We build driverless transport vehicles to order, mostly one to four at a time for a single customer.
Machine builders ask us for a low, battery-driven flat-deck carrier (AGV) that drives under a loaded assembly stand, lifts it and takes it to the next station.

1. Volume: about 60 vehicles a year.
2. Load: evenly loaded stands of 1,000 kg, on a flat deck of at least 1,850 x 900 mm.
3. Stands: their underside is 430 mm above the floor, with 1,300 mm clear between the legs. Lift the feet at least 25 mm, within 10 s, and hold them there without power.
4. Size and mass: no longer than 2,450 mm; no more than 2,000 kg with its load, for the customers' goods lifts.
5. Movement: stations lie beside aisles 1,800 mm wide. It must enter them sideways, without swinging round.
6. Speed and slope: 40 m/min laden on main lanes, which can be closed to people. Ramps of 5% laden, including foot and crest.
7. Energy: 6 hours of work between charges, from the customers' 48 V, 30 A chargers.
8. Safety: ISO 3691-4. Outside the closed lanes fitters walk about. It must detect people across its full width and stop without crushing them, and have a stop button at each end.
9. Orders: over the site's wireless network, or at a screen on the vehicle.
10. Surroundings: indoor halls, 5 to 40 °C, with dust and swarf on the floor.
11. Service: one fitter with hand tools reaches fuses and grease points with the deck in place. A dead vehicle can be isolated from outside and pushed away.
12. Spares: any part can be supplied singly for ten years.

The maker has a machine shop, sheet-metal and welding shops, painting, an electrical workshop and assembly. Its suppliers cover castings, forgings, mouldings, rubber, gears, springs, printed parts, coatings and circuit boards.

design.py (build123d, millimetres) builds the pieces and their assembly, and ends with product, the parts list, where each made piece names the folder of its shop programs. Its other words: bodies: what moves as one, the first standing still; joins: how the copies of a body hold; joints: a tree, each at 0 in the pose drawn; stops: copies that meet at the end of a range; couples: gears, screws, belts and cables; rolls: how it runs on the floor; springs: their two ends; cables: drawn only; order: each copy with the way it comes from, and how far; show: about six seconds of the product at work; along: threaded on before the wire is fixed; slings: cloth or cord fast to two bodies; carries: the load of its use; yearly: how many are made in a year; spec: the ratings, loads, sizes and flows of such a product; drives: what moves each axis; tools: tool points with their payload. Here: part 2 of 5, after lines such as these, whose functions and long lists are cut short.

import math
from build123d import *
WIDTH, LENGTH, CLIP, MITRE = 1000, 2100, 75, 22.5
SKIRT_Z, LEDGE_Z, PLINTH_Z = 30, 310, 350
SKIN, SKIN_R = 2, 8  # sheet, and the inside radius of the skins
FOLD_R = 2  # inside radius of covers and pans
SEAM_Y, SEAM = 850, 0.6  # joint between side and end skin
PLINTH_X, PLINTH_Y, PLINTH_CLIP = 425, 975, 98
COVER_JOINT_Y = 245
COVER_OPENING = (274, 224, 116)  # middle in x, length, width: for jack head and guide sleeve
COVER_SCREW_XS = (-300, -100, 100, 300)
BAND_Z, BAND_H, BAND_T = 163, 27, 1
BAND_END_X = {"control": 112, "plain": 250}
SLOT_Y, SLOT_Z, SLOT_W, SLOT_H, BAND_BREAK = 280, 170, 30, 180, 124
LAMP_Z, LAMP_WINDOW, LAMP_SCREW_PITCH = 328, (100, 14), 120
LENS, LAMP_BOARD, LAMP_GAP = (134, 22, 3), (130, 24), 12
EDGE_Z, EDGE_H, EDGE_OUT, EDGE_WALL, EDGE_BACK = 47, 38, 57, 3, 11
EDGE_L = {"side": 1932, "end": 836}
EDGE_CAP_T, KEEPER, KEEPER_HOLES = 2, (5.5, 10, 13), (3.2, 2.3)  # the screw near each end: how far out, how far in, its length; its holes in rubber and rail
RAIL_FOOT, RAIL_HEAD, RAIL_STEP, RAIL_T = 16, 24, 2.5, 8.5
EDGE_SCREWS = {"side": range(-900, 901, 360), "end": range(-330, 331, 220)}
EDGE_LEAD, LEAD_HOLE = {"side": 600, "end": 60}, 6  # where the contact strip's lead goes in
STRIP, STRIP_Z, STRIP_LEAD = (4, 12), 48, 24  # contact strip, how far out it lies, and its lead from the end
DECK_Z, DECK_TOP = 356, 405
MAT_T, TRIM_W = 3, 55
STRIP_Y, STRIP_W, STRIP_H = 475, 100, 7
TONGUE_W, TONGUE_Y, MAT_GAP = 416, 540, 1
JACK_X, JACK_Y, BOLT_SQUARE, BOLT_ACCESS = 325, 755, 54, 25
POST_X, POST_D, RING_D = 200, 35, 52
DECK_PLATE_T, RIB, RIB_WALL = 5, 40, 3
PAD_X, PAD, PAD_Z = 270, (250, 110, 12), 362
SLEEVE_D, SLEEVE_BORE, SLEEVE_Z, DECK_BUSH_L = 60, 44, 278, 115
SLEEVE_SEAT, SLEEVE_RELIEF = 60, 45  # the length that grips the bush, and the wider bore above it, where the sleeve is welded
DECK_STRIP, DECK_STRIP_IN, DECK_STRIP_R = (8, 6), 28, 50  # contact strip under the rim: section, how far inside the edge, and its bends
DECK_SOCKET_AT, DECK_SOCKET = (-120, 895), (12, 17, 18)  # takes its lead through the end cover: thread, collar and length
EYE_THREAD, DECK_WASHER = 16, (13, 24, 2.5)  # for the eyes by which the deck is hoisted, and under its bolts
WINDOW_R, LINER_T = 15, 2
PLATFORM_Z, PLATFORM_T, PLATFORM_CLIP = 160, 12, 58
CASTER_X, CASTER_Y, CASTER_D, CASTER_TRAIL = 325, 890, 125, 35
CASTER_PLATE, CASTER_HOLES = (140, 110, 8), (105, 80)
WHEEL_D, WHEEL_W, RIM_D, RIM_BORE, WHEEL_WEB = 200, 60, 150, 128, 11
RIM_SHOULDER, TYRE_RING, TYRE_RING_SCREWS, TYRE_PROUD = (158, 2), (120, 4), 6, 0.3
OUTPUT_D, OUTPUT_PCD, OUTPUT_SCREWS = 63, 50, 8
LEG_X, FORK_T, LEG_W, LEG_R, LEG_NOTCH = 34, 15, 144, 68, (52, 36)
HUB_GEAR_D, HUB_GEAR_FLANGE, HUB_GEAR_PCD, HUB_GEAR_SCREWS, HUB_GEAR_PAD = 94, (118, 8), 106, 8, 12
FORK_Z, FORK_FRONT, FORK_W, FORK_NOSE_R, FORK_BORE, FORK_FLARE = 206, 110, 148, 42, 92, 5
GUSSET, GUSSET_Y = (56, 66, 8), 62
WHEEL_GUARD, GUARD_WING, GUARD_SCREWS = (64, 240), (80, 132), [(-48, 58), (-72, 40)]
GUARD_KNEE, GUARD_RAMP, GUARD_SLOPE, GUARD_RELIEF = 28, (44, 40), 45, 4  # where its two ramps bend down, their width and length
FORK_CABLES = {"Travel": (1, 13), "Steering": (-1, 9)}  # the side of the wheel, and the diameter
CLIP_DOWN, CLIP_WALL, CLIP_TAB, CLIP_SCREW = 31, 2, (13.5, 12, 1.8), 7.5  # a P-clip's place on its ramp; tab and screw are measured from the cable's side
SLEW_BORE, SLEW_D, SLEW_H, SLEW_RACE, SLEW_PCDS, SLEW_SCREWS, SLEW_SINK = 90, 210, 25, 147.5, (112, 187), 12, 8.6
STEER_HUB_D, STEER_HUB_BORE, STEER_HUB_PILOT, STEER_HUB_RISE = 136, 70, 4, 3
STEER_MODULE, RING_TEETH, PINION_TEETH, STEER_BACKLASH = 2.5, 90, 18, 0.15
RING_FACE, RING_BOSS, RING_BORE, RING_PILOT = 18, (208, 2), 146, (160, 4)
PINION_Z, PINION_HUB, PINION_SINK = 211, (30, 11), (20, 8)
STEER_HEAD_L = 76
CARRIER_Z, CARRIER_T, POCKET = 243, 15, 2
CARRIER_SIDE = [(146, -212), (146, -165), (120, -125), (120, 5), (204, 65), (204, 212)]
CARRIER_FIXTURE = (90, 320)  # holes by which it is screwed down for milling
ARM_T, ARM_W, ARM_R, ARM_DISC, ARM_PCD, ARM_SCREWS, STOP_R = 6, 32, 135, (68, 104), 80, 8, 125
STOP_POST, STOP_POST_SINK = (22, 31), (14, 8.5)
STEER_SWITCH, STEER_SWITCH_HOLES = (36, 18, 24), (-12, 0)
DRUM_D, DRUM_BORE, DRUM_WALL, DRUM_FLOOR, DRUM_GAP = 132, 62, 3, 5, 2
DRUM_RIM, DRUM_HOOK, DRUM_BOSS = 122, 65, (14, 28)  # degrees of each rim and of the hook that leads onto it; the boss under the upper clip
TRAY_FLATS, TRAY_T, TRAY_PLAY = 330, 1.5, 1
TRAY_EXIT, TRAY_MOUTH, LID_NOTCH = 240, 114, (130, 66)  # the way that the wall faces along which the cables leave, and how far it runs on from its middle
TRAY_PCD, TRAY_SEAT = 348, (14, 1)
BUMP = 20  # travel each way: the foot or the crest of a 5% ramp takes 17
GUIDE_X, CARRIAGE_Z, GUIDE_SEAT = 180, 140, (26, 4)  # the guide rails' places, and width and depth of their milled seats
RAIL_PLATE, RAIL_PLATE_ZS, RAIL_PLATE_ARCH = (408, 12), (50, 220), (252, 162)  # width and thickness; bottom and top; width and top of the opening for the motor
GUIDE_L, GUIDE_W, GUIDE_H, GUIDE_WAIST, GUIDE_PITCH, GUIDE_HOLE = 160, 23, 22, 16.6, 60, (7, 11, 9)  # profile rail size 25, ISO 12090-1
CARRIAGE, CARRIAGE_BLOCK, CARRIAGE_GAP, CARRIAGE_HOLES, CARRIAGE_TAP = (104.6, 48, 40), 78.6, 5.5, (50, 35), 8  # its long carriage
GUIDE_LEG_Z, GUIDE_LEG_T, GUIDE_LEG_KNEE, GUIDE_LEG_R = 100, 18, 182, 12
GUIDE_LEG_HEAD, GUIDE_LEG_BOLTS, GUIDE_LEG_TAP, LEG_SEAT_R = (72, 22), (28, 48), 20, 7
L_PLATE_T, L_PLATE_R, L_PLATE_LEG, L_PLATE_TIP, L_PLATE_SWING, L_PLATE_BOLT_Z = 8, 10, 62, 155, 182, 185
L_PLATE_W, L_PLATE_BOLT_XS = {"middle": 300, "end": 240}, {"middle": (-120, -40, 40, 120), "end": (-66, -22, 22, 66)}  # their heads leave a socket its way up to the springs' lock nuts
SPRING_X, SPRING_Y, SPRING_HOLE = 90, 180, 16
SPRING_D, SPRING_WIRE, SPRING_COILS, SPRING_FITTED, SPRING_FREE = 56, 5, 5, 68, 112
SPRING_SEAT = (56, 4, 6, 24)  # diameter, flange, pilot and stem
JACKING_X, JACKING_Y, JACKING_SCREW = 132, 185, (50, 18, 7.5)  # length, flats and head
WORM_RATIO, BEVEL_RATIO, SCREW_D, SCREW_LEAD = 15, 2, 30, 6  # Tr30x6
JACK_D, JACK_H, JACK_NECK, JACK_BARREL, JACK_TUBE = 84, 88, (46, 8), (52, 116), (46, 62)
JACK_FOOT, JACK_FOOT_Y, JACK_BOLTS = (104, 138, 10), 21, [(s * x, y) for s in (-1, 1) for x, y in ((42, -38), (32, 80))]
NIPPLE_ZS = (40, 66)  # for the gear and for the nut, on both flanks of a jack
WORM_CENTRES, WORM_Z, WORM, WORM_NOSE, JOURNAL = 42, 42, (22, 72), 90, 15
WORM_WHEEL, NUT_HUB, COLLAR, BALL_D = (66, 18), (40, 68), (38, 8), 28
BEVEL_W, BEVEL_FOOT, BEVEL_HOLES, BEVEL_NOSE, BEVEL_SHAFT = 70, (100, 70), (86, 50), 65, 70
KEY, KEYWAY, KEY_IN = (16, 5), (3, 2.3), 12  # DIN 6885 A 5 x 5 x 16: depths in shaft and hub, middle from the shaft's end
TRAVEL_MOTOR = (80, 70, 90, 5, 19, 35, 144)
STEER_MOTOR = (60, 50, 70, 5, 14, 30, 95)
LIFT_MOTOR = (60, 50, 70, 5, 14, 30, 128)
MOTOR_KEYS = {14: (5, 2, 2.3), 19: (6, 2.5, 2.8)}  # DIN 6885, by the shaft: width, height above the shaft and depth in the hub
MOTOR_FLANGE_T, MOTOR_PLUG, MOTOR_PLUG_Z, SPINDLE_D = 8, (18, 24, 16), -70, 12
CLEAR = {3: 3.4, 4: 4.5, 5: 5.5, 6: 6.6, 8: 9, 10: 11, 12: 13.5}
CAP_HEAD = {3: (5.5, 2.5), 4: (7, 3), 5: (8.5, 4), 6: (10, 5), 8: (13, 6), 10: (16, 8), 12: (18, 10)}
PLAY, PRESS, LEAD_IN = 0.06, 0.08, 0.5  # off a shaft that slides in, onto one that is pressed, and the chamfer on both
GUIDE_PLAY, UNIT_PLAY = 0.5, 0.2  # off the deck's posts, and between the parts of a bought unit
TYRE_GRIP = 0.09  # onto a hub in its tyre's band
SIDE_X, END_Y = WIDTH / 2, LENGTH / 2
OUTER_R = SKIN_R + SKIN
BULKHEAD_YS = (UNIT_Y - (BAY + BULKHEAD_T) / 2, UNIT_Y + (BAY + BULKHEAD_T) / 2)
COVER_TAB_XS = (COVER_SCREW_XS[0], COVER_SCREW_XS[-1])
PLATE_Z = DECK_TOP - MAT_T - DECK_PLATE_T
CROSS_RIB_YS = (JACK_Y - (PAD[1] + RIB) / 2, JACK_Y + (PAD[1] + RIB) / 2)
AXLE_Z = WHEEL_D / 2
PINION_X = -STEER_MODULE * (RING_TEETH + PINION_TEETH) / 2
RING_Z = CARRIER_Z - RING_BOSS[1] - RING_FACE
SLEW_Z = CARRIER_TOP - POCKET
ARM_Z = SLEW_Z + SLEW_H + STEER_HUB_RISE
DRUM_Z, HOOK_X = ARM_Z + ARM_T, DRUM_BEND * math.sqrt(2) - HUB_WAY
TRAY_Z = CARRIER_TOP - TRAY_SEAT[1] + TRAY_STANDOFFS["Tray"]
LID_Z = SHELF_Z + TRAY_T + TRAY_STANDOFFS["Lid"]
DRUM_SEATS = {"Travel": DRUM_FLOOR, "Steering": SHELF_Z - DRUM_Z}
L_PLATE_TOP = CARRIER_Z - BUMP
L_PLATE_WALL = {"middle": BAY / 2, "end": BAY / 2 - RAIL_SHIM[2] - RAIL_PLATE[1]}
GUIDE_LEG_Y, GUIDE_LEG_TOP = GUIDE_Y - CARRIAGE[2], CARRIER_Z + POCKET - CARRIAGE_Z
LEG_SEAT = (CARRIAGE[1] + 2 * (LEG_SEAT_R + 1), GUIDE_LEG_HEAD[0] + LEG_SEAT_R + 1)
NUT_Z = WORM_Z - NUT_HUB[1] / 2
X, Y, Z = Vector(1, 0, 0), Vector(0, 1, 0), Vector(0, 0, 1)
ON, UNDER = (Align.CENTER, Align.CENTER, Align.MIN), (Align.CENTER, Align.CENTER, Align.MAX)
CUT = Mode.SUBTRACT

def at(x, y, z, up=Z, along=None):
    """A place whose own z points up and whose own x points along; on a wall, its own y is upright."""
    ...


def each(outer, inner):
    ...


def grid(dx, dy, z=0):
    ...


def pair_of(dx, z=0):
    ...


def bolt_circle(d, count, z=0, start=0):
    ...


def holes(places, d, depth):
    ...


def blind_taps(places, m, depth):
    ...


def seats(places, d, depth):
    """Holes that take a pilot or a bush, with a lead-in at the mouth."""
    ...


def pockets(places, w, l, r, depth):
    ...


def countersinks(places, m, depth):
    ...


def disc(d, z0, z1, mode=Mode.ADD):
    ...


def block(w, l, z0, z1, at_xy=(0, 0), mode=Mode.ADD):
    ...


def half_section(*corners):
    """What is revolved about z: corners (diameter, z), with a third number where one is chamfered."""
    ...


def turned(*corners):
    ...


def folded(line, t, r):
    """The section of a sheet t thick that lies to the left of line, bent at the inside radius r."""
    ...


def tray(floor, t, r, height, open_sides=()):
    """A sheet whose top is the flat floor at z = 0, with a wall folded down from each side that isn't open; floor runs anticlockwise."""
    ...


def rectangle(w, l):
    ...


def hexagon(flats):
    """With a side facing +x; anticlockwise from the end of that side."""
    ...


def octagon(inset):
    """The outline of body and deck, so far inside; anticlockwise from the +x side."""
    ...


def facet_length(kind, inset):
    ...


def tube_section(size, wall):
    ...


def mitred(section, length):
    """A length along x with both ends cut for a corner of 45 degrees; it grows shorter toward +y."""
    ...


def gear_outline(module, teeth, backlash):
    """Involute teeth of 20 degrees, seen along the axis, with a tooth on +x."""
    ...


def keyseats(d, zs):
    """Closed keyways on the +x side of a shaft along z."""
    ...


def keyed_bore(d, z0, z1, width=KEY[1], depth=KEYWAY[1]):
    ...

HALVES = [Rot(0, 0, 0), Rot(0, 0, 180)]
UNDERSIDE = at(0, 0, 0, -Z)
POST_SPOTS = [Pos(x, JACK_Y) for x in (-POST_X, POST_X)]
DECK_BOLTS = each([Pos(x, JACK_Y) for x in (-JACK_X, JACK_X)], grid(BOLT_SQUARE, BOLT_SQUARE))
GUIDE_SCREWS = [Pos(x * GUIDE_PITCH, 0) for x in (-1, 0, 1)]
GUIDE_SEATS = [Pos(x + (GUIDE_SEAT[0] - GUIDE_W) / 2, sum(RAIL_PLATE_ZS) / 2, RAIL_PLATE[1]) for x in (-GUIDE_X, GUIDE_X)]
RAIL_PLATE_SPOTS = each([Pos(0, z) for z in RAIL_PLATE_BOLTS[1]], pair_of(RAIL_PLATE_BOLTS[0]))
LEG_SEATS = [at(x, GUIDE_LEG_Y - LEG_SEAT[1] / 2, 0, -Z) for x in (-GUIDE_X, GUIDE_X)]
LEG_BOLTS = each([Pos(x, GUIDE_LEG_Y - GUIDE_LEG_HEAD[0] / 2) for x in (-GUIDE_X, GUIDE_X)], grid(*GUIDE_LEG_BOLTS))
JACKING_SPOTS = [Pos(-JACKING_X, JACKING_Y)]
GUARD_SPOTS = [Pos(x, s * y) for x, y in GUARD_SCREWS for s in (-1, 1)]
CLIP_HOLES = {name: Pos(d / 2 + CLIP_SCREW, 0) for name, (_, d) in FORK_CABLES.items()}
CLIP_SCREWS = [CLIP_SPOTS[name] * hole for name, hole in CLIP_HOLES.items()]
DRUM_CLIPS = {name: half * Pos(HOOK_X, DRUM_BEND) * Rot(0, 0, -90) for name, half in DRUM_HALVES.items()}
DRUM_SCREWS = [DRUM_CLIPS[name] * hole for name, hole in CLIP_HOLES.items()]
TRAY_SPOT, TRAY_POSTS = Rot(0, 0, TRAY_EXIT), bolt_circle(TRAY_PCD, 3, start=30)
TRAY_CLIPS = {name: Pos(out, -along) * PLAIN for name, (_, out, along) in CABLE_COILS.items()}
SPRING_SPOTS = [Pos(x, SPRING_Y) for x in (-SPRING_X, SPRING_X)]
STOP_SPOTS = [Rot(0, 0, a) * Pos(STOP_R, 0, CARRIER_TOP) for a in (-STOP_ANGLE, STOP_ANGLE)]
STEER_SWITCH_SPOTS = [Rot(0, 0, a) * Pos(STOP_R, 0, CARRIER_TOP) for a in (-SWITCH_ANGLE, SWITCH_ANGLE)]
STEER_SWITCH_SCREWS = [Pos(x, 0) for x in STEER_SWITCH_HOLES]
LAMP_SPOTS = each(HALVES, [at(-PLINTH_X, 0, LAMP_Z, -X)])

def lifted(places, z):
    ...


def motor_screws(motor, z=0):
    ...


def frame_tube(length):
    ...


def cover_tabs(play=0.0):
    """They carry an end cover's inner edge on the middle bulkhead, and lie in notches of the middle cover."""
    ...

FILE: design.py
def make_end_cover():
    """z = 0 is its top."""
    edge = FOLD_R + SKIN
    x, y, start = PLINTH_X - edge, PLINTH_Y - edge, COVER_JOINT_Y + SEAM
    clip = PLINTH_CLIP - edge * (2 - math.sqrt(2))
    with BuildPart() as cover:
        add(tray([(-x, start), (x, start), (x, y), (clip - x, y), (-x, y - clip)], SKIN, FOLD_R, PLINTH_Z - LEDGE_Z - SEAM, open_sides=[0]))
        extrude(cover_tabs(), -SKIN)
        with BuildSketch():
            with Locations((-COVER_OPENING[0], JACK_Y), (COVER_OPENING[0], JACK_Y)):
                RectangleRounded(*COVER_OPENING[1:], 30)
        extrude(amount=-SKIN, mode=CUT)
        holes([Pos(x, BULKHEAD_YS[1]) for x in COVER_SCREW_XS] + [Pos(x, BULKHEAD_YS[0]) for x in COVER_TAB_XS], CLEAR[5], SKIN)
        holes([Pos(*DECK_SOCKET_AT)], DECK_SOCKET[0] + 0.3, SKIN)
    return cover.part


def make_middle_cover():
    with BuildPart() as cover:
        add(tray(rectangle(2 * (PLINTH_X - FOLD_R - SKIN), 2 * COVER_JOINT_Y), SKIN, FOLD_R, PLINTH_Z - LEDGE_Z - SEAM, open_sides=[0, 2]))
        for half in HALVES:
            extrude(half * cover_tabs(SEAM), -SKIN, mode=CUT)
        holes(each(HALVES, [Pos(x, BULKHEAD_YS[0]) for x in COVER_SCREW_XS if x not in COVER_TAB_XS]), CLEAR[5], SKIN)
        lamps = each([Pos(0, 0, -PLINTH_Z)], LAMP_SPOTS)
        for lamp in lamps:
            with BuildSketch(Plane(lamp)):
                SlotOverall(*LAMP_WINDOW)
            extrude(amount=-SKIN, mode=CUT)
        holes(each(lamps, pair_of(LAMP_SCREW_PITCH)), CLEAR[3], SKIN)
    return cover.part


def make_lens():
    with BuildPart() as lens:
        with BuildSketch():
            RectangleRounded(*LENS[:2], 5)
        extrude(amount=LENS[2])
        holes(pair_of(LAMP_SCREW_PITCH, LENS[2]), CLEAR[3], LENS[2])
    return lens.part


def corner_band(end):
    """A stuck-on rubbing band round the +x corner, from the seam to its round tip on the end wall."""
    x, y, tip = SIDE_X + BAND_T, END_Y + BAND_T, BAND_END_X[end] + BAND_H / 2
    with BuildPart() as band:
        extrude(folded([(x, SEAM_Y), *octagon(-BAND_T)[1:3], (tip, y)], BAND_T, OUTER_R), BAND_H / 2, both=True)
        with Locations(at(tip, END_Y, 0, Y)):
            Cylinder(BAND_H / 2, BAND_T, align=ON)
    return band.part


def make_control_band():
    return corner_band("control")


def make_plain_band():
    return corner_band("plain")


def side_band(length):
    """From its round tip at the origin to the seam."""
    with BuildPart() as band:
        with BuildSketch():
            with Locations((BAND_H / 2, 0)):
                Circle(BAND_H / 2)
                Rectangle(length - BAND_H / 2, BAND_H, align=(Align.MIN, Align.CENTER))
        extrude(amount=BAND_T)
    return band.part


def make_long_band():
    return side_band(SEAM_Y - SEAM + SLOT_Y - BAND_BREAK / 2)


def make_short_band():
    return side_band(SEAM_Y - SEAM - SLOT_Y - BAND_BREAK / 2)


# ---------------------------------------------------------------- Safety edges: along their own x, standing out along z

def edge_outline(inset=0.0, back=0.0):
    """The bullet-shaped section, with its own y standing out from the skirt."""
    half, nose = EDGE_H / 2 - inset, 11 - inset
    slope = math.radians(20)
    shoulder = (nose * math.cos(slope), EDGE_OUT - 11 + nose * math.sin(slope))
    with BuildSketch() as section:
        with BuildLine():
            Line((0, back), (half, back))
            if back < EDGE_BACK:
                Line((half, back), (half, EDGE_BACK))
            TangentArc((half, max(back, EDGE_BACK)), shoulder, tangent=(0, 1))
            RadiusArc(shoulder, (0, EDGE_OUT - inset), -nose)
            mirror(about=Plane.YZ)
        make_face()
    return section.sketch


def rail_section(play=0.0):
    foot, head, step, top = RAIL_FOOT / 2 + play, RAIL_HEAD / 2 + play, RAIL_STEP, RAIL_T + play
    with BuildSketch() as section:
        Polygon((foot, 0), (foot, step), (head, step), (head, top), (-head, top), (-head, step), (-foot, step), (-foot, 0), align=None)
    return section.sketch


def keepers(kind, height=EDGE_H / 2 - 0.3):
    """Screws that keep an edge from sliding on its rail. They go in from above, and the edge's own -y is up on the side, +y on the end."""
    up = Y if kind == "end" else -Y
    return [at(s * (EDGE_L[kind] / 2 - KEEPER[1]), up.Y * height, KEEPER[0], up, X) for s in (-1, 1)]


def edge_hollow():
    """The room behind the nose, 34 deep. Less 4 to switch, 6 for the folded walls and 4 for the lead, it leaves 20 mm in which to stop."""
    with BuildSketch() as room:
        add(edge_outline(EDGE_WALL, EDGE_BACK))
        Rectangle(EDGE_H, STRIP_Z - EDGE_WALL, align=(Align.CENTER, Align.MIN), mode=Mode.INTERSECT)
    return room.sketch


def safety_edge(kind):
    """The contact strip is drawn into a channel in the nose; its lead drops into the hollow near one end, and leaves through the back."""
    half = EDGE_L[kind] / 2
    with BuildPart() as edge:
        extrude(Plane.YZ * edge_outline(), half, both=True)
        for room in (edge_hollow(), rail_section(0.3)):
            extrude(Plane.YZ * room, half, both=True, mode=CUT)
        block(2 * half, STRIP[1] + 0.4, STRIP_Z, STRIP_Z + STRIP[0] + 0.2, mode=CUT)
        holes([Pos(EDGE_LEAD[kind], 0, EDGE_BACK)], LEAD_HOLE, EDGE_BACK)
        holes([Pos(half - STRIP_LEAD, 0, STRIP_Z)], LEAD_HOLE, STRIP_Z)  # slit open to the end with a knife, which isn't drawn
        holes(keepers(kind, EDGE_H / 2), KEEPER_HOLES[0], (EDGE_H - RAIL_HEAD) / 2)
    return edge.part


def make_side_edge():
    return safety_edge("side")


def make_end_edge():
    return safety_edge("end")


def edge_rail(kind):
    with BuildPart() as rail:
        extrude(Plane.YZ * rail_section(), EDGE_L[kind] / 2, both=True)
        countersinks([Pos(u, 0, RAIL_T) for u in EDGE_SCREWS[kind]], 4, RAIL_T)
        holes([Pos(EDGE_LEAD[kind], 0, RAIL_T)], LEAD_HOLE, RAIL_T)
        holes(keepers(kind, RAIL_HEAD / 2), KEEPER_HOLES[1], KEEPER[2] - 3)
    return rail.part


def make_side_edge_rail():
    return edge_rail("side")


def make_end_edge_rail():
    return edge_rail("end")


def make_edge_cap():
    """Soft rubber sheet, glued over the end of an edge; it folds with the edge, which so switches right to its end."""
    with BuildPart() as cap:
        extrude(Plane.YZ * edge_outline(back=0.5), EDGE_CAP_T, dir=X)
    return cap.part


def contact_strip(kind):
    with BuildPart() as strip:
        block(EDGE_L[kind] - 1, STRIP[1], 0, STRIP[0])
    return strip.part


# ---------------------------------------------------------------- Deck

def make_deck_plate():
    with BuildPart() as plate:
        with BuildSketch():
            Polygon(*octagon(MAT_T), align=None)
        extrude(amount=DECK_PLATE_T)
        holes(lifted(each(HALVES, DECK_BOLTS), DECK_PLATE_T), BOLT_ACCESS, DECK_PLATE_T)
        holes(lifted(each(HALVES, POST_SPOTS), DECK_PLATE_T), SLEEVE_BORE + 1.5, DECK_PLATE_T)
    return plate.part


def deck_rim(kind):
    return mitred(tube_section(RIB, RIB_WALL), facet_length(kind, MAT_T + RIB / 2))


def make_side_rim():
    return deck_rim("side")


def make_end_rim():
    return deck_rim("end")


def make_corner_rim():
    return deck_rim("corner")


def make_cross_rib():
    return frame_tube(WIDTH - 2 * (MAT_T + RIB))


def make_long_rib():
    with BuildPart() as rib:
        extrude(Plane.YZ * tube_section(RIB, RIB_WALL), CROSS_RIB_YS[0] - RIB / 2, both=True)
    return rib.part


def make_jack_pad():
    """One of its bolt holes is tapped: with the bolts out, it takes a long-shank eye for hoisting the deck."""
    *plain, eye = each([Pos(JACK_X - PAD_X, 0)], grid(BOLT_SQUARE, BOLT_SQUARE, PAD[2]))
    with BuildPart() as pad:
        block(*PAD[:2], 0, PAD[2])
        holes(plain, CLEAR[12], PAD[2])
        holes([eye], EYE_THREAD, PAD[2])
        holes([Pos(POST_X - PAD_X, 0, PAD[2])], SLEEVE_D + 0.4, PAD[2])
    return pad.part


def make_guide_sleeve():
    """It grips its bush only at the lower end, which the weld to the pad leaves round."""
    top = PLATE_Z - SLEEVE_Z
    return turned((SLEEVE_BORE, 0), (SLEEVE_D, 0, 1), (SLEEVE_D, top, 1), (SLEEVE_RELIEF, top, LEAD_IN), (SLEEVE_RELIEF, SLEEVE_SEAT + 2), (SLEEVE_BORE, SLEEVE_SEAT))


def make_deck_bush():
    """z = 0 is the underside of its flange."""
    low = MAT_T - DECK_BUSH_L
    return turned((POST_D, low, 1), (SLEEVE_BORE + PRESS, low, 1), (SLEEVE_BORE + PRESS, 0), (RING_D, 0), (RING_D, MAT_T, LEAD_IN), (POST_D, MAT_T, 1))


def make_deck_contact_strip():
    """Stuck under one half of the rim, whose underside is z = 0. It meets a hand in the gap before the ribs do."""
    width, height = DECK_STRIP
    with BuildPart() as strip:
        for side, mode in ((1, Mode.ADD), (-1, CUT)):
            with BuildSketch() as outline:
                Polygon(*octagon(DECK_STRIP_IN - side * width / 2), align=None)
                fillet(outline.vertices(), DECK_STRIP_R + side * width / 2)
            extrude(amount=-height, mode=mode)
        split(bisect_by=Plane.YZ.offset(-SEAM), keep=Keep.BOTTOM)
    return strip.part


def end_mat(tongue):
    _, first, second, third, fourth, *_ = octagon(TRIM_W + MAT_GAP / 2)
    start = STRIP_Y + MAT_GAP / 2
    with BuildPart() as mat:
        with BuildSketch():
            Polygon((first[0], start), first, second, third, fourth, (fourth[0], start), align=None)
            if tongue:
                Rectangle(TONGUE_W + 2 * MAT_GAP, TONGUE_Y + 2 * MAT_GAP, align=(Align.CENTER, Align.MIN), mode=CUT)
        extrude(amount=MAT_T)
        holes(lifted(DECK_BOLTS, MAT_T), BOLT_ACCESS, MAT_T)
        holes(lifted(POST_SPOTS, MAT_T), RING_D + MAT_GAP, MAT_T)
    return mat.part


def make_control_mat():
    return end_mat(tongue=True)


def make_plain_mat():
    return end_mat(tongue=False)


def make_middle_mat():
    with BuildPart() as mat:
        with BuildSketch():
            Rectangle(WIDTH - 2 * TRIM_W - MAT_GAP, 2 * STRIP_Y - MAT_GAP)
            Rectangle(TONGUE_W, TONGUE_Y, align=(Align.CENTER, Align.MIN))
        extrude(amount=MAT_T)
    return mat.part


def deck_trim(kind):
    """A rubber angle over the deck's edge: its corner lies on x, one leg reaches in along y, the other down along z."""
    drop = DECK_TOP - DECK_Z
    with BuildSketch() as angle:
        Polygon((0, 0), (TRIM_W, 0), (TRIM_W, MAT_T), (MAT_T, MAT_T), (MAT_T, drop), (0, drop), align=None)
    return mitred(angle.sketch, facet_length(kind, 0))


def make_side_trim():
    return deck_trim("side")


def make_end_trim():
    return deck_trim("end")


def make_corner_trim():
    return deck_trim("corner")


def make_cross_strip():
    with BuildPart() as strip:
        with BuildSketch(Plane.YZ):
            with BuildLine():
                Polyline((-STRIP_W / 2, MAT_T), (-STRIP_W / 2, 0), (STRIP_W / 2, 0), (STRIP_W / 2, MAT_T))
                ThreePointArc((STRIP_W / 2, MAT_T), (0, STRIP_H), (-STRIP_W / 2, MAT_T))
            make_face()
        extrude(amount=WIDTH / 2, both=True)
    return strip.part


# ---------------------------------------------------------------- Suspension

def guide_section(play=0.0):
    side, waist, top = GUIDE_W / 2 + play, GUIDE_WAIST / 2 + play, GUIDE_H + play
    half = [(side, 0), (side, 10), (waist, 13), (waist, 15), (side, 18), (side, top - 1), (side - 1, top)]
    with BuildSketch() as section:
        Polygon(*half, *[(-u, v) for u, v in half[::-1]], align=None)
    return Plane.YZ * section.sketch


def make_rail_plate():
    """Drawn lying, like a bulkhead. Both rails of a drive unit lie against the -x walls of seats that are milled in one set-up."""
    (width, t), (bottom, top), (arch_w, arch_z) = RAIL_PLATE, RAIL_PLATE_ZS, RAIL_PLATE_ARCH
    with BuildPart() as plate:
        with BuildSketch():
            with Locations((0, (bottom + top) / 2)):
                RectangleRounded(width, top - bottom, 5)
            with Locations((0, 0)):
                RectangleRounded(arch_w, 2 * arch_z, WINDOW_R, mode=CUT)
        extrude(amount=t)
        with Locations(*GUIDE_SEATS):
            Box(GUIDE_SEAT[0], top - bottom, GUIDE_SEAT[1], align=UNDER, mode=CUT)
        holes(each([Pos(x, CARRIAGE_Z, t) * Rot(0, 0, 90) for x in (-GUIDE_X, GUIDE_X)], GUIDE_SCREWS), 6, t)
        holes([Pos(x, L_PLATE_BOLT_Z, t) for x in L_PLATE_BOLT_XS["end"]], 10, t)
        holes(lifted(RAIL_PLATE_SPOTS, t), CLEAR[10], t)
    return plate.part


def make_guide_rail():
    """Runs along its own x."""
    hole, head, sink = GUIDE_HOLE
    with BuildPart() as rail:
        extrude(guide_section(), GUIDE_L / 2, both=True)
        holes(lifted(GUIDE_SCREWS, GUIDE_H), hole, GUIDE_H)
        holes(lifted(GUIDE_SCREWS, GUIDE_H), head, sink)
    return rail.part


def make_guide_carriage():
    """It runs on balls, so the tyre's pull doesn't bind it: at the drive's peak it bears 77 N m of its 570."""
    length, width, top = CARRIAGE
    with BuildPart() as carriage:
        block(CARRIAGE_BLOCK, width, CARRIAGE_GAP, top)
        block(length, width - 1.5, CARRIAGE_GAP, top - 2)  # end caps, with their wipers
        extrude(guide_section(UNIT_PLAY / 2), length / 2, both=True, mode=CUT)
        holes(grid(*CARRIAGE_HOLES, top), 6, CARRIAGE_TAP)
    return carriage.part


def guide_leg_outline():
    """In a carriage's axes: up along the rail, and out from the carriage's face."""
    (reach, head), foot, knee = GUIDE_LEG_HEAD, GUIDE_LEG_Z - CARRIAGE_Z, GUIDE_LEG_KNEE - CARRIAGE_Z
    return [(foot, 0), (GUIDE_LEG_TOP, 0), (GUIDE_LEG_TOP, reach), (GUIDE_LEG_TOP - head, reach), (knee, GUIDE_LEG_T), (foot, GUIDE_LEG_T)]


def make_guide_leg():
    """Screwed under the carrier. Its face, z = 0, lies on the carriage and against the shoulder of its seat."""
    corners = guide_leg_outline()
    with BuildPart() as leg:
        with BuildSketch(Plane.XZ) as side:
            Polygon(*corners, align=None)
            fillet(side.vertices().sort_by_distance((*corners[4], 0))[0], GUIDE_LEG_R)
        extrude(amount=CARRIAGE[1] / 2, both=True)
        holes(grid(*CARRIAGE_HOLES, GUIDE_LEG_T), CLEAR[6], GUIDE_LEG_T)
        blind_taps(each([at(GUIDE_LEG_TOP, 0, GUIDE_LEG_HEAD[0] / 2, X)], grid(*GUIDE_LEG_BOLTS)), 8, GUIDE_LEG_TAP)
    return leg.part


def l_plate(kind):
    """Anchors two spring bolts, and stops the carrier's droop. Drawn about the steering axis, with its top at z = 0."""
    wall = L_PLATE_WALL[kind]
    with BuildPart() as plate:
        extrude(Plane.YZ * folded([(wall, -L_PLATE_LEG), (wall, 0), (L_PLATE_TIP, 0)], L_PLATE_T, L_PLATE_R), L_PLATE_W[kind] / 2, both=True)
        disc(2 * L_PLATE_SWING, -L_PLATE_T, 0, CUT)
        holes(SPRING_SPOTS, 12, L_PLATE_T)
        holes([at(x, wall, L_PLATE_BOLT_Z - L_PLATE_TOP, Y) for x in L_PLATE_BOLT_XS[kind]], CLEAR[10], L_PLATE_T)
    return plate.part


def make_l_plate():
    """On the middle bulkhead; it also takes the jacking screw."""
    with BuildPart() as plate:
        add(l_plate("middle"))
        holes(JACKING_SPOTS, 12, L_PLATE_T)
    return plate.part


def make_end_l_plate():
    """On the rail plate, between the carriages."""
    return l_plate("end")


def make_spring():
    return turned((SPRING_D - 2 * SPRING_WIRE, 0), (SPRING_D, 0), (SPRING_D, SPRING_FITTED), (SPRING_D - 2 * SPRING_WIRE, SPRING_FITTED))


def make_spring_seat():
    """Its bolt sets the preload and is locked by a nut; its stem stops the carrier before the spring is solid."""
    d, flange, pilot, stem_d = SPRING_SEAT
    pilot_d, low = SPRING_D - 2 * SPRING_WIRE - 1, BUMP - SPRING_FITTED
    return turned((12.5, low), (stem_d, low, LEAD_IN), (stem_d, -pilot), (pilot_d, -pilot, 1), (pilot_d, 0), (d, 0), (d, flange, LEAD_IN), (12.5, flange))


def make_jacking_screw():
    """Run up to its nut, it holds the wheel 10 mm off the floor, and a dead vehicle rolls on its casters."""
    length, flats, head = JACKING_SCREW
    with BuildPart() as bolt:
        revolve(half_section((0, -length), (12, -length, 0.6), (12, 0), (0, 0)), Axis.Z)
        with BuildSketch():
            RegularPolygon(flats / 2, 6, major_radius=False)
        extrude(amount=head)
    return bolt.part


def make_carrier():
    """The seats of both guide legs are milled in one set-up, and their shoulders lie in one line."""
    down = Pos(0, 0, -CARRIER_Z)
    with BuildPart() as carrier:
        with BuildSketch() as outline:
            Polygon(*CARRIER_SIDE, *[(-x, y) for x, y in CARRIER_SIDE[::-1]], align=None)
            fillet(outline.vertices(), 15)
        extrude(amount=CARRIER_T)
        seats([UNDERSIDE], RING_PILOT[0], CARRIER_T)
        seats([Pos(0, 0, CARRIER_T)], SLEW_D, POCKET)
        holes(bolt_circle(SLEW_PCDS[1], SLEW_SCREWS, CARRIER_T), CLEAR[8], CARRIER_T)
        holes(lifted(each(HALVES, SPRING_SPOTS), CARRIER_T), SPRING_D + 1, POCKET)
        holes(lifted(each(HALVES, SPRING_SPOTS), CARRIER_T), SPRING_HOLE, CARRIER_T)
        holes(each([down], STOP_SPOTS), 8, CARRIER_T)
        holes(grid(*CARRIER_FIXTURE, CARRIER_T), CLEAR[6], CARRIER_T)
        pockets(LEG_SEATS, *LEG_SEAT, LEG_SEAT_R, POCKET)
        holes(lifted(LEG_BOLTS, CARRIER_T), CLEAR[8], CARRIER_T)
        holes(lifted(TRAY_POSTS, CARRIER_T), *TRAY_SEAT)
        holes(lifted(TRAY_POSTS, CARRIER_T), 5, CARRIER_T)
        blind_taps(each([down], each(STEER_SWITCH_SPOTS, STEER_SWITCH_SCREWS)), 3, 8)
    return carrier.part


# ---------------------------------------------------------------- Steering and travel

def make_ring_gear():
    boss_z = RING_FACE + RING_BOSS[1]
    pilot_d, top = RING_PILOT[0] - PLAY, boss_z + RING_PILOT[1]
    with BuildPart() as gear:
        extrude(gear_outline(STEER_MODULE, RING_TEETH, STEER_BACKLASH), RING_FACE, dir=Z)
        revolve(half_section((0, RING_FACE), (RING_BOSS[0], RING_FACE), (RING_BOSS[0], boss_z), (pilot_d, boss_z), (pilot_d, top, LEAD_IN), (0, top)), Axis.Z)
        disc(RING_BORE, 0, top, CUT)
        holes(bolt_circle(SLEW_PCDS[1], SLEW_SCREWS, boss_z), 8, boss_z)
    return gear.part


def make_pinion():
    hub_d, hub_l = PINION_HUB
    top = RING_Z + RING_FACE - PINION_Z
    with BuildPart() as pinion:
        extrude(Plane.XY.offset(hub_l) * gear_outline(STEER_MODULE, PINION_TEETH, STEER_BACKLASH), top - hub_l, dir=Z)
        revolve(half_section((0, 0), (hub_d, 0, LEAD_IN), (hub_d, hub_l), (0, hub_l)), Axis.Z)
        keyed_bore(STEER_MOTOR[4], 0, top)
        disc(PINION_SINK[0], top - PINION_SINK[1], top, CUT)
    return pinion.part


def make_steering_hub():
    """Stands on the fork and carries the slewing bearing; the cables rise through it."""
    seat, top = SLEW_Z - FORK_Z - FORK_T, ARM_Z - FORK_Z - FORK_T
    low, pilot, flare = -STEER_HUB_PILOT, FORK_BORE - PLAY, FORK_BORE - 6
    with BuildPart() as hub:
        revolve(half_section((flare, low), (pilot, low, LEAD_IN), (pilot, 0), (STEER_HUB_D, 0), (STEER_HUB_D, seat, LEAD_IN), (SLEW_BORE - 0.02, seat), (SLEW_BORE - 0.02, top, LEAD_IN),
                             (STEER_HUB_BORE, top, 1), (STEER_HUB_BORE, low + (flare - STEER_HUB_BORE) / 2)), Axis.Z)
        holes(bolt_circle(SLEW_PCDS[0], SLEW_SCREWS, seat), CLEAR[8], seat)
        blind_taps(bolt_circle(ARM_PCD, ARM_SCREWS, top, 22.5), 4, 9)
    return hub.part


def make_stop_arm():
    with BuildPart() as arm:
        with BuildSketch() as outline:
            Circle(ARM_DISC[1] / 2)
            Rectangle(ARM_R, ARM_W, align=(Align.MIN, Align.CENTER))
            fillet(outline.vertices().filter_by_position(Axis.X, 1, SLEW_BORE), 15)
            Circle(ARM_DISC[0] / 2, mode=CUT)
        extrude(amount=ARM_T)
        holes(bolt_circle(ARM_PCD, ARM_SCREWS, ARM_T, 22.5), CLEAR[4], ARM_T)
        holes(lifted(DRUM_SCREWS, ARM_T), 5, ARM_T)
    return arm.part


def make_cable_drum():
    """Turns with the fork. Each cable is clipped to it and passes round a hook onto its rim; the heads of the arm's screws stand in its floor."""
    spigot, rim_r = ARM_DISC[0] - 2 * UNIT_PLAY, (DRUM_D - DRUM_WALL) / 2
    with BuildPart() as drum:
        revolve(half_section((DRUM_BORE, -ARM_T, 1), (spigot, -ARM_T, LEAD_IN), (spigot, 0), (DRUM_D, 0), (DRUM_D, DRUM_FLOOR), (DRUM_BORE, DRUM_FLOOR, 2)), Axis.Z)
        with BuildSketch(Plane.XY.offset(DRUM_FLOOR)):
            with BuildLine() as wall:
                CenterArc((0, 0), rim_r, -DRUM_RIM, DRUM_RIM)
                CenterArc((HOOK_X, 0), rim_r - HOOK_X, 0, DRUM_HOOK)
            with Locations(*HALVES):
                SlotArc(wall.wire(), DRUM_WALL)
        extrude(amount=LID_Z + TRAY_T - DRUM_Z - DRUM_FLOOR)
        with BuildSketch(Plane(DRUM_CLIPS["Steering"] * Pos(CLIP_SCREW - 2, 0))):
            RectangleRounded(DRUM_BOSS[1], DRUM_BOSS[0], 4)
        extrude(amount=DRUM_SEATS["Steering"])
        holes(lifted(DRUM_SCREWS, DRUM_SEATS["Steering"]), CLEAR[5], DRUM_SEATS["Steering"])
        holes(bolt_circle(ARM_PCD, ARM_SCREWS, DRUM_FLOOR, 22.5), CAP_HEAD[4][0] + 1, DRUM_FLOOR)
    return drum.part

def cassette_holes(*clips):
    """For the drum, the standoffs and these cables' clips, in a sheet that lies on z = 0."""
    holes([Pos(0, 0, TRAY_T)], DRUM_D + 2 * DRUM_GAP, TRAY_T)
    holes(lifted(TRAY_POSTS + [TRAY_CLIPS[name] * CLIP_HOLES[name] for name in clips], TRAY_T), CLEAR[5], TRAY_T)


def make_cable_tray():
    """Stands on the carrier. The travel motor's cable lies on its floor, and its walls keep both coils off the springs; the cables leave along the +x wall."""
    flats = TRAY_FLATS - 2 * (FOLD_R + TRAY_T)
    floor = [(flats / 2, TRAY_MOUTH), (flats - TRAY_MOUTH * math.sqrt(3), TRAY_MOUTH), *hexagon(flats)[1:]]
    with BuildPart() as pan:
        with Locations(UNDERSIDE):
            add(tray(floor, TRAY_T, FOLD_R, LID_Z + TRAY_T - TRAY_Z, open_sides=[0]))
        cassette_holes("Travel")
    return pan.part


def tray_sheet():
    with BuildSketch() as outline:
        Polygon(*hexagon(TRAY_FLATS - 2 * (TRAY_T + TRAY_PLAY)), align=None)
        fillet(outline.vertices(), 4)
    return outline.sketch


def make_tray_shelf():
    """Carries the steering motor's cable, and keeps the other coil flat."""
    with BuildPart() as shelf:
        extrude(tray_sheet(), TRAY_T)
        cassette_holes("Steering")
    return shelf.part


def make_tray_lid():
    """Notched over the steering cable's clip."""
    with BuildPart() as lid:
        extrude(tray_sheet(), TRAY_T)
        pockets([Pos(LID_NOTCH[0] + DRUM_D / 2, -LID_NOTCH[1] - DRUM_D / 2, TRAY_T)], DRUM_D, DRUM_D, 6, TRAY_T)
        cassette_holes()
    return lid.part


def make_stop_post():
    (d, top), (sink_d, sink) = STOP_POST, STOP_POST_SINK
    return turned((8.5, 0), (d, 0), (d, top, LEAD_IN), (sink_d, top), (sink_d, top - sink), (8.5, top - sink))


def make_fork_plate():
    nose = [Vector(PINION_X, 0) + Vector(0, s * FORK_NOSE_R) for s in (1, -1)]
    with BuildPart() as plate:
        with BuildSketch() as outline:
            Polygon(nose[0], nose[1], (-FORK_BORE / 2, -FORK_W / 2), (FORK_FRONT, -FORK_W / 2), (FORK_FRONT, FORK_W / 2), (-FORK_BORE / 2, FORK_W / 2), align=None)
            fillet(outline.vertices().filter_by_position(Axis.X, PINION_X + 1, FORK_FRONT), 8)
            with Locations((PINION_X, 0)):
                Circle(FORK_NOSE_R)
        extrude(amount=FORK_T)
        seats([Pos(0, 0, FORK_T)], FORK_BORE, FORK_T)
        with Locations(UNDERSIDE):
            Cone(FORK_BORE / 2, FORK_BORE / 2 + FORK_FLARE, FORK_FLARE, align=UNDER, mode=CUT)
        holes(bolt_circle(SLEW_PCDS[0], SLEW_SCREWS, FORK_T), 8, FORK_T)
        holes(lifted(GUARD_SPOTS, FORK_T), 5, FORK_T)
        seats([Pos(PINION_X, 0) * UNDERSIDE], STEER_MOTOR[1], FORK_T)
        countersinks(each([Pos(PINION_X, 0)], motor_screws(STEER_MOTOR, FORK_T)), 5, FORK_T)
    return plate.part


def make_fork_leg():
    """About the axle; the notch passes the motor's cable on the guard's ramp."""
    top = FORK_Z - AXLE_Z
    with BuildPart() as leg:
        with BuildSketch():
            Circle(LEG_R)
            Polygon((-LEG_R, 0), (LEG_R, 0), (LEG_W / 2, top - GUSSET[1]), (LEG_W / 2, top), (-LEG_W / 2, top), (-LEG_W / 2, top - GUSSET[1]), align=None)
            with Locations((0, top)):
                RectangleRounded(LEG_NOTCH[0], 2 * LEG_NOTCH[1], 10, mode=CUT)
        extrude(amount=FORK_T)
        seats([Pos(0, 0, FORK_T)], HUB_GEAR_D, FORK_T)
        holes(bolt_circle(HUB_GEAR_PCD, HUB_GEAR_SCREWS, FORK_T, 22.5), 5, FORK_T)
    return leg.part


def make_fork_gusset():
    w, h, t = GUSSET
    with BuildPart() as gusset:
        with BuildSketch():
            Polygon((0, 0), (0, -h), (t, -h), (w, -t), (w, 0), align=None)
        extrude(amount=t)
    return gusset.part


def make_wheel_guard():
    """Lies under the fork plate, whose underside is z = 0. It shuts the hub and the gears off from the tread, and its ramps carry the cables past the tyre."""
    (width, length), slope = GUARD_RAMP, math.radians(GUARD_SLOPE)
    tip_x, tip_z = GUARD_KNEE + length * math.cos(slope), -length * math.sin(slope)
    with BuildPart() as guard:
        with BuildSketch():
            RectangleRounded(*WHEEL_GUARD, 8)
            with Locations((-GUARD_WING[0] / 2, 0)):
                RectangleRounded(*GUARD_WING, 8)
            with Locations(*pair_of(2 * (GUARD_KNEE - GUARD_RELIEF) + GUARD_WING[0])):
                Rectangle(GUARD_WING[0], width + 2 * GUARD_RELIEF, mode=CUT)
        extrude(amount=-SKIN)
        extrude(Plane.XZ * folded([(tip_x, tip_z), (GUARD_KNEE, 0), (-GUARD_KNEE, 0), (-tip_x, tip_z)], SKIN, FOLD_R), width / 2, both=True)
        holes(GUARD_SPOTS + CLIP_SCREWS, CLEAR[5], SKIN)
    return guard.part


def cable_clip(name):
    """A rubber-lined P-clip, drawn shut; the cable runs along its own y."""
    r, (reach, width, tab) = FORK_CABLES[name][1] / 2, CLIP_TAB
    with BuildPart() as clip:
        with BuildSketch(Plane.XZ):
            Rectangle(r + reach, tab, align=(Align.MIN, Align.MIN))
            with Locations((0, r + CLIP_WALL)):
                Circle(r + CLIP_WALL - 0.1)
                Circle(r, mode=CUT)
        extrude(amount=width / 2, both=True)
        holes([Pos(r + CLIP_SCREW, 0, tab)], 5.3, tab)
    return clip.part


def make_wheel_hub():
    """z = 0 is its outer face; the gearbox reaches into it from +z. The tyre stands proud of that face, for the ring to clamp it."""
    seat, rim, step = WHEEL_WEB + 3, RIM_D + TYRE_GRIP, WHEEL_W - TYRE_PROUD
    shoulder, back = RIM_SHOULDER[0], step + RIM_SHOULDER[1]
    with BuildPart() as hub:
        revolve(half_section((24, 0), (rim, 0, 1), (rim, step), (shoulder, step), (shoulder, back, LEAD_IN), (RIM_BORE, back, 1), (RIM_BORE, seat),
                             (OUTPUT_D, seat, LEAD_IN), (OUTPUT_D, WHEEL_WEB), (24, WHEEL_WEB)), Axis.Z)
        holes(bolt_circle(OUTPUT_PCD, OUTPUT_SCREWS, WHEEL_WEB), CLEAR[6], WHEEL_WEB)
        blind_taps(each([UNDERSIDE], tyre_ring_screws()), 5, 11)
    return hub.part


def tyre_ring_screws(z=0):
    return bolt_circle((RIM_D + RIM_BORE) / 2, TYRE_RING_SCREWS, z)


def make_tyre_ring():
    bore, t = TYRE_RING
    with BuildPart() as clamp:
        add(ring(bore, RIM_SHOULDER[0], t))
        holes(tyre_ring_screws(t), CLEAR[5], t)
    return clamp.part


def make_tyre():
    with BuildPart() as tyre:
        revolve(half_section((RIM_D, 0), (WHEEL_D, 0), (WHEEL_D, WHEEL_W), (RIM_D, WHEEL_W)), Axis.Z)
        fillet(tyre.edges().filter_by(GeomType.CIRCLE).group_by(SortBy.RADIUS)[-1], 5)
    return tyre.part


def slewing_ring(outer):
    """The rollers are drawn as a ridge on the inner ring."""
    race, mid = SLEW_RACE + (0.5 if outer else -0.5), SLEW_H / 2
    far = SLEW_D if outer else SLEW_BORE
    with BuildPart() as ring:
        revolve(half_section((far, 0, 1), (race, 0), (race, mid - 7), (race + 14 + (0 if outer else 0.8), mid), (race, mid + 7), (race, SLEW_H), (far, SLEW_H, 1)), Axis.Z)
        screws = bolt_circle(SLEW_PCDS[outer], SLEW_SCREWS, SLEW_H)
        holes(screws, CLEAR[8], SLEW_H)
        holes(screws, 14, SLEW_SINK)
    return ring.part


def make_steering_switch():
    with BuildPart() as switch:
        block(*STEER_SWITCH[:2], 0, STEER_SWITCH[2])
        fillet(switch.edges().filter_by(Axis.Z), 2)
        holes(lifted(STEER_SWITCH_SCREWS, STEER_SWITCH[2]), CLEAR[3], STEER_SWITCH[2])
        holes(lifted(STEER_SWITCH_SCREWS, STEER_SWITCH[2]), 6, STEER_SWITCH[2] - 10)
    return switch.part


# ---------------------------------------------------------------- Motors and gearboxes as they are bought

def motor_plug(motor):
    """Where its one cable, for power, brake and encoder, leaves toward the flange."""
    return 0, (motor[0] + MOTOR_PLUG[2]) / 2, MOTOR_PLUG_Z


def servo_case(motor):
    """Its mounting face is z = 0 and the shaft points up; brake and encoder are in its rear."""
    flange, pilot, circle, m, shaft, _, length = motor
    with BuildPart() as case:
        with BuildSketch():
            RectangleRounded(flange, flange, 4)
        extrude(amount=-MOTOR_FLANGE_T)
        with BuildSketch(Plane.XY.offset(-MOTOR_FLANGE_T)) as body:
            Rectangle(flange, flange)
            chamfer(body.vertices(), flange - (circle / 2 - 5.5) * math.sqrt(2))
        extrude(amount=MOTOR_FLANGE_T + 22 - length)
        disc(flange - 4, -length, 22 - length)
        disc(pilot - PLAY, 0, 3)
        block(MOTOR_PLUG[0], MOTOR_PLUG[2] + 8, MOTOR_PLUG_Z - MOTOR_PLUG[1], MOTOR_PLUG_Z, (0, motor_plug(motor)[1] - 4))
        disc(shaft + 0.2, -20, 3, CUT)
        holes(motor_screws(motor), CLEAR[m], MOTOR_FLANGE_T)
    return case.part


def servo_shaft(motor):
    """With its key."""
    d, length = motor[4:6]
    width, height, _ = MOTOR_KEYS[d]
    with BuildPart() as shaft:
        revolve(half_section((0, -19.9), (d, -19.9), (d, length, LEAD_IN), (0, length)), Axis.Z)
        block(2 * height, width, 8, length - 2, (d / 2, 0))
    return shaft.part


def gearbox_input(motor, reach):
    """The keyed hub that takes the motor's shaft, and the sun gear's spindle behind it; in the motor's axes."""
    d, length = motor[4:6]
    width, _, depth = MOTOR_KEYS[d]
    with BuildPart() as hub:
        revolve(half_section((0, 6), (d + 12, 6), (d + 12, length + 3), (SPINDLE_D, length + 3), (SPINDLE_D, reach), (0, reach)), Axis.Z)
        keyed_bore(d, 6, length + 1, width, depth)
    return hub.part


def motor_seat(motor, reach):
    """The room for pilot and input hub in a gearbox that is drawn in the motor's axes."""
    disc(motor[1], 0, 4, CUT)
    disc(motor[4] + 12.4, 0, motor[5] + 3.1, CUT)
    disc(SPINDLE_D + 0.2, 0, reach + 1, CUT)
    holes([p * Rot(180, 0, 0) for p in motor_screws(motor)], motor[3], 10)


HUB_GEAR_L = LEG_X + FORK_T + HUB_GEAR_PAD + WHEEL_W / 2 - WHEEL_WEB  # from the motor's face to the wheel's
STEER_SHAFT_L = RING_Z + RING_FACE - PINION_SINK[1] - FORK_Z - 0.5


def make_hub_gearbox():
    flange_z = HUB_GEAR_PAD - HUB_GEAR_FLANGE[1]
    with BuildPart() as housing:
        with BuildSketch():
            RectangleRounded(TRAVEL_MOTOR[0], TRAVEL_MOTOR[0], 4)
        extrude(amount=flange_z)
        revolve(half_section((0, flange_z), (HUB_GEAR_FLANGE[0], flange_z, 1), (HUB_GEAR_FLANGE[0], HUB_GEAR_PAD), (HUB_GEAR_D - PLAY, HUB_GEAR_PAD), (HUB_GEAR_D - PLAY, HUB_GEAR_L - 6, 1), (0, HUB_GEAR_L - 6)), Axis.Z)
        motor_seat(TRAVEL_MOTOR, HUB_GEAR_L - 21)
        disc(OUTPUT_D + 0.2, HUB_GEAR_L - 20.1, HUB_GEAR_L, CUT)
        holes(bolt_circle(HUB_GEAR_PCD, HUB_GEAR_SCREWS, HUB_GEAR_PAD, 22.5), CLEAR[5], HUB_GEAR_PAD)
    return housing.part


def make_hub_gearbox_output():
    with BuildPart() as flange:
        revolve(half_section((0, HUB_GEAR_L - 20), (OUTPUT_D - PLAY, HUB_GEAR_L - 20), (OUTPUT_D - PLAY, HUB_GEAR_L, LEAD_IN), (0, HUB_GEAR_L)), Axis.Z)
        disc(SPINDLE_D + 0.2, HUB_GEAR_L - 20, HUB_GEAR_L - 7.9, CUT)
        holes(bolt_circle(OUTPUT_PCD, OUTPUT_SCREWS, HUB_GEAR_L), 6, 12)
    return flange.part


def make_steering_gearbox():
    flange, pilot = STEER_MOTOR[:2]
    with BuildPart() as housing:
        for z in (0, STEER_HEAD_L - 14):
            with BuildSketch(Plane.XY.offset(z)):
                RectangleRounded(flange, flange, 4)
            extrude(amount=14)
        disc(flange - 1, 0, STEER_HEAD_L)
        disc(pilot - PLAY, STEER_HEAD_L, STEER_HEAD_L + 3)
        motor_seat(STEER_MOTOR, STEER_HEAD_L - 21)
        disc(20.2, STEER_HEAD_L - 20.1, STEER_HEAD_L + 3, CUT)
        holes(motor_screws(STEER_MOTOR, STEER_HEAD_L), 5, 12)
    return housing.part


def make_steering_gearbox_output():
    """z = 0 is the gearbox's mounting face."""
    shoulder, d = PINION_Z - FORK_Z, STEER_MOTOR[4] - 0.02
    with BuildPart() as shaft:
        revolve(half_section((0, -20), (20, -20), (20, shoulder), (d, shoulder), (d, STEER_SHAFT_L, LEAD_IN), (0, STEER_SHAFT_L)), Axis.Z)
        disc(SPINDLE_D + 0.2, -20, -7.9, CUT)
        keyseats(STEER_MOTOR[4], [shoulder + KEY_IN - 2])
        holes([Pos(0, 0, STEER_SHAFT_L)], 5, 12)
    return shaft.part


def make_bevel_gearbox():
    """In the lift motor's axes: the through shaft lies along x at z = BEVEL_NOSE, and the foot faces -y."""
    with BuildPart() as housing:
        with BuildSketch():
            RectangleRounded(LIFT_MOTOR[0], LIFT_MOTOR[0], 4)
        extrude(amount=12)
        disc(54, 0, BEVEL_NOSE)
        with Locations((0, 0, BEVEL_NOSE)):
            Box(BEVEL_W, BEVEL_W, BEVEL_W)
            Cylinder(18, BEVEL_W + 10, rotation=(0, 90, 0))
        foot = at(0, -BEVEL_W / 2, BEVEL_NOSE, Y, X)
        with Locations(foot):
            Box(*BEVEL_FOOT, WORM_Z - BEVEL_W / 2, align=UNDER)
        holes(each([foot], grid(*BEVEL_HOLES)), CLEAR[6], WORM_Z)
        motor_seat(LIFT_MOTOR, BEVEL_NOSE - 12)
        with Locations((0, 0, BEVEL_NOSE)):
            Cylinder(JOURNAL / 2 + 0.1, 2 * BEVEL_SHAFT, rotation=(0, 90, 0), mode=CUT)
            Cylinder(11.6, 40.2, rotation=(0, 90, 0), mode=CUT)
    return housing.part


def make_bevel_gearbox_output():
    with BuildPart() as shaft:
        revolve(half_section((0, -BEVEL_SHAFT), (JOURNAL, -BEVEL_SHAFT, LEAD_IN), (JOURNAL, BEVEL_SHAFT, LEAD_IN), (0, BEVEL_SHAFT)), Axis.Z)
        disc(23, -20, 20)
        keyseats(JOURNAL, [KEY_IN - BEVEL_SHAFT, BEVEL_SHAFT - KEY_IN])
    return shaft.part


# ---------------------------------------------------------------- Casters, about their swivel axes

def make_caster_plate():
    w, l, t = CASTER_PLATE
    with BuildPart() as plate:
        with BuildSketch(Plane.XY.offset(PLATFORM_Z)):
            RectangleRounded(w, l, 12)
        extrude(amount=-t)
        disc(96, PLATFORM_Z - t - 10, PLATFORM_Z - t)
        disc(30, PLATFORM_Z - t - 20, PLATFORM_Z - t)
        holes(grid(*CASTER_HOLES, PLATFORM_Z), CLEAR[12], t)
    return plate.part


def make_caster_fork():
    top, axle = PLATFORM_Z - CASTER_PLATE[2] - 10.1, (CASTER_TRAIL, CASTER_D / 2)
    with BuildPart() as fork:
        disc(96, CASTER_D + 2, top)
        with BuildSketch(Plane.YZ):
            with Locations(axle):
                Circle(22)
            Polygon((-40, CASTER_D + 2), (axle[0] - 16, axle[1] - 15), (axle[0] + 22, axle[1]), (44, CASTER_D + 2), align=None)
        extrude(amount=10, both=True)
        disc(30.2, top - 10, top, CUT)
        holes([at(10, *axle, X)], 20.2, 20)
    return fork.part


def make_caster_wheels():
    """Twin polyurethane wheels and their axle, along z."""
    half = [(20, 10.1), (40, 10.1), (40, 11), (CASTER_D, 11, 2), (CASTER_D, 43, 2), (100, 43), (94, 37), (44, 37), (40, 43)]
    return turned((0, -43), *[(d, -z, *c) for d, z, *c in half[::-1]], *half, (0, 43))


# ---------------------------------------------------------------- Lift

def make_jack_housing():
    """Of the bought screw jack, whose bearings, seals, teeth and thread aren't drawn; z = 0 stands on the platform."""
    worm_axis, tube_d = at(0, WORM_CENTRES, WORM_Z, X), JACK_TUBE[0]
    with BuildPart() as housing:
        with BuildSketch():
            with Locations((0, JACK_FOOT_Y)):
                RectangleRounded(*JACK_FOOT[:2], 8)
        extrude(amount=JACK_FOOT[2])
        revolve(half_section((0, -JACK_TUBE[1]), (tube_d, -JACK_TUBE[1], 1), (tube_d, 0), (JACK_D, 0), (JACK_D, JACK_H, 4), (JACK_NECK[0], JACK_H), (JACK_NECK[0], JACK_H + JACK_NECK[1]), (0, JACK_H + JACK_NECK[1])), Axis.Z)
        block(JACK_D, JACK_BARREL[0] / 2, 0, WORM_Z, (0, WORM_CENTRES))
        with Locations(worm_axis):
            Cylinder(JACK_BARREL[0] / 2, JACK_BARREL[1])
            Cylinder(WORM[0] / 2 + 1, WORM[1] + UNIT_PLAY, mode=CUT)
            Cylinder((JOURNAL + UNIT_PLAY) / 2, JACK_BARREL[1], mode=CUT)
        with Locations(*each(HALVES, [at(JACK_D / 2 - 1, 0, z, X) for z in NIPPLE_ZS])):  # grease nipples: one pair always faces a cheek's window
            add(turned((0, 0), (9, 0), (9, 6), (5, 7), (6.5, 11), (4, 13), (0, 13)))
        disc(WORM_WHEEL[0] + 3, WORM_Z - (WORM_WHEEL[1] + UNIT_PLAY) / 2, WORM_Z + (WORM_WHEEL[1] + UNIT_PLAY) / 2, CUT)
        disc(NUT_HUB[0] + UNIT_PLAY, 3 - JACK_TUBE[1], NUT_Z + NUT_HUB[1] + UNIT_PLAY, CUT)
        disc(SCREW_D + UNIT_PLAY, 0, JACK_H + JACK_NECK[1], CUT)
        holes([Pos(*p, JACK_FOOT[2]) for p in JACK_BOLTS], CLEAR[8], JACK_FOOT[2])
    return housing.part


def make_worm_wheel():
    """Its bore is the nut of the lift screw."""
    with BuildPart() as wheel:
        disc(NUT_HUB[0], NUT_Z, NUT_Z + NUT_HUB[1])
        disc(WORM_WHEEL[0], WORM_Z - WORM_WHEEL[1] / 2, WORM_Z + WORM_WHEEL[1] / 2)
        with Locations((0, 0, WORM_Z)):
            Torus(WORM_CENTRES, WORM[0] / 2 + UNIT_PLAY, mode=CUT)
        disc(SCREW_D + UNIT_PLAY, NUT_Z, NUT_Z + NUT_HUB[1], CUT)
    return wheel.part


def keyed_shaft(d, length):
    with BuildPart() as shaft:
        revolve(half_section((0, -length / 2), (d, -length / 2, LEAD_IN), (d, length / 2, LEAD_IN), (0, length / 2)), Axis.Z)
        keyseats(JOURNAL, [KEY_IN - length / 2, length / 2 - KEY_IN])
    return shaft.part
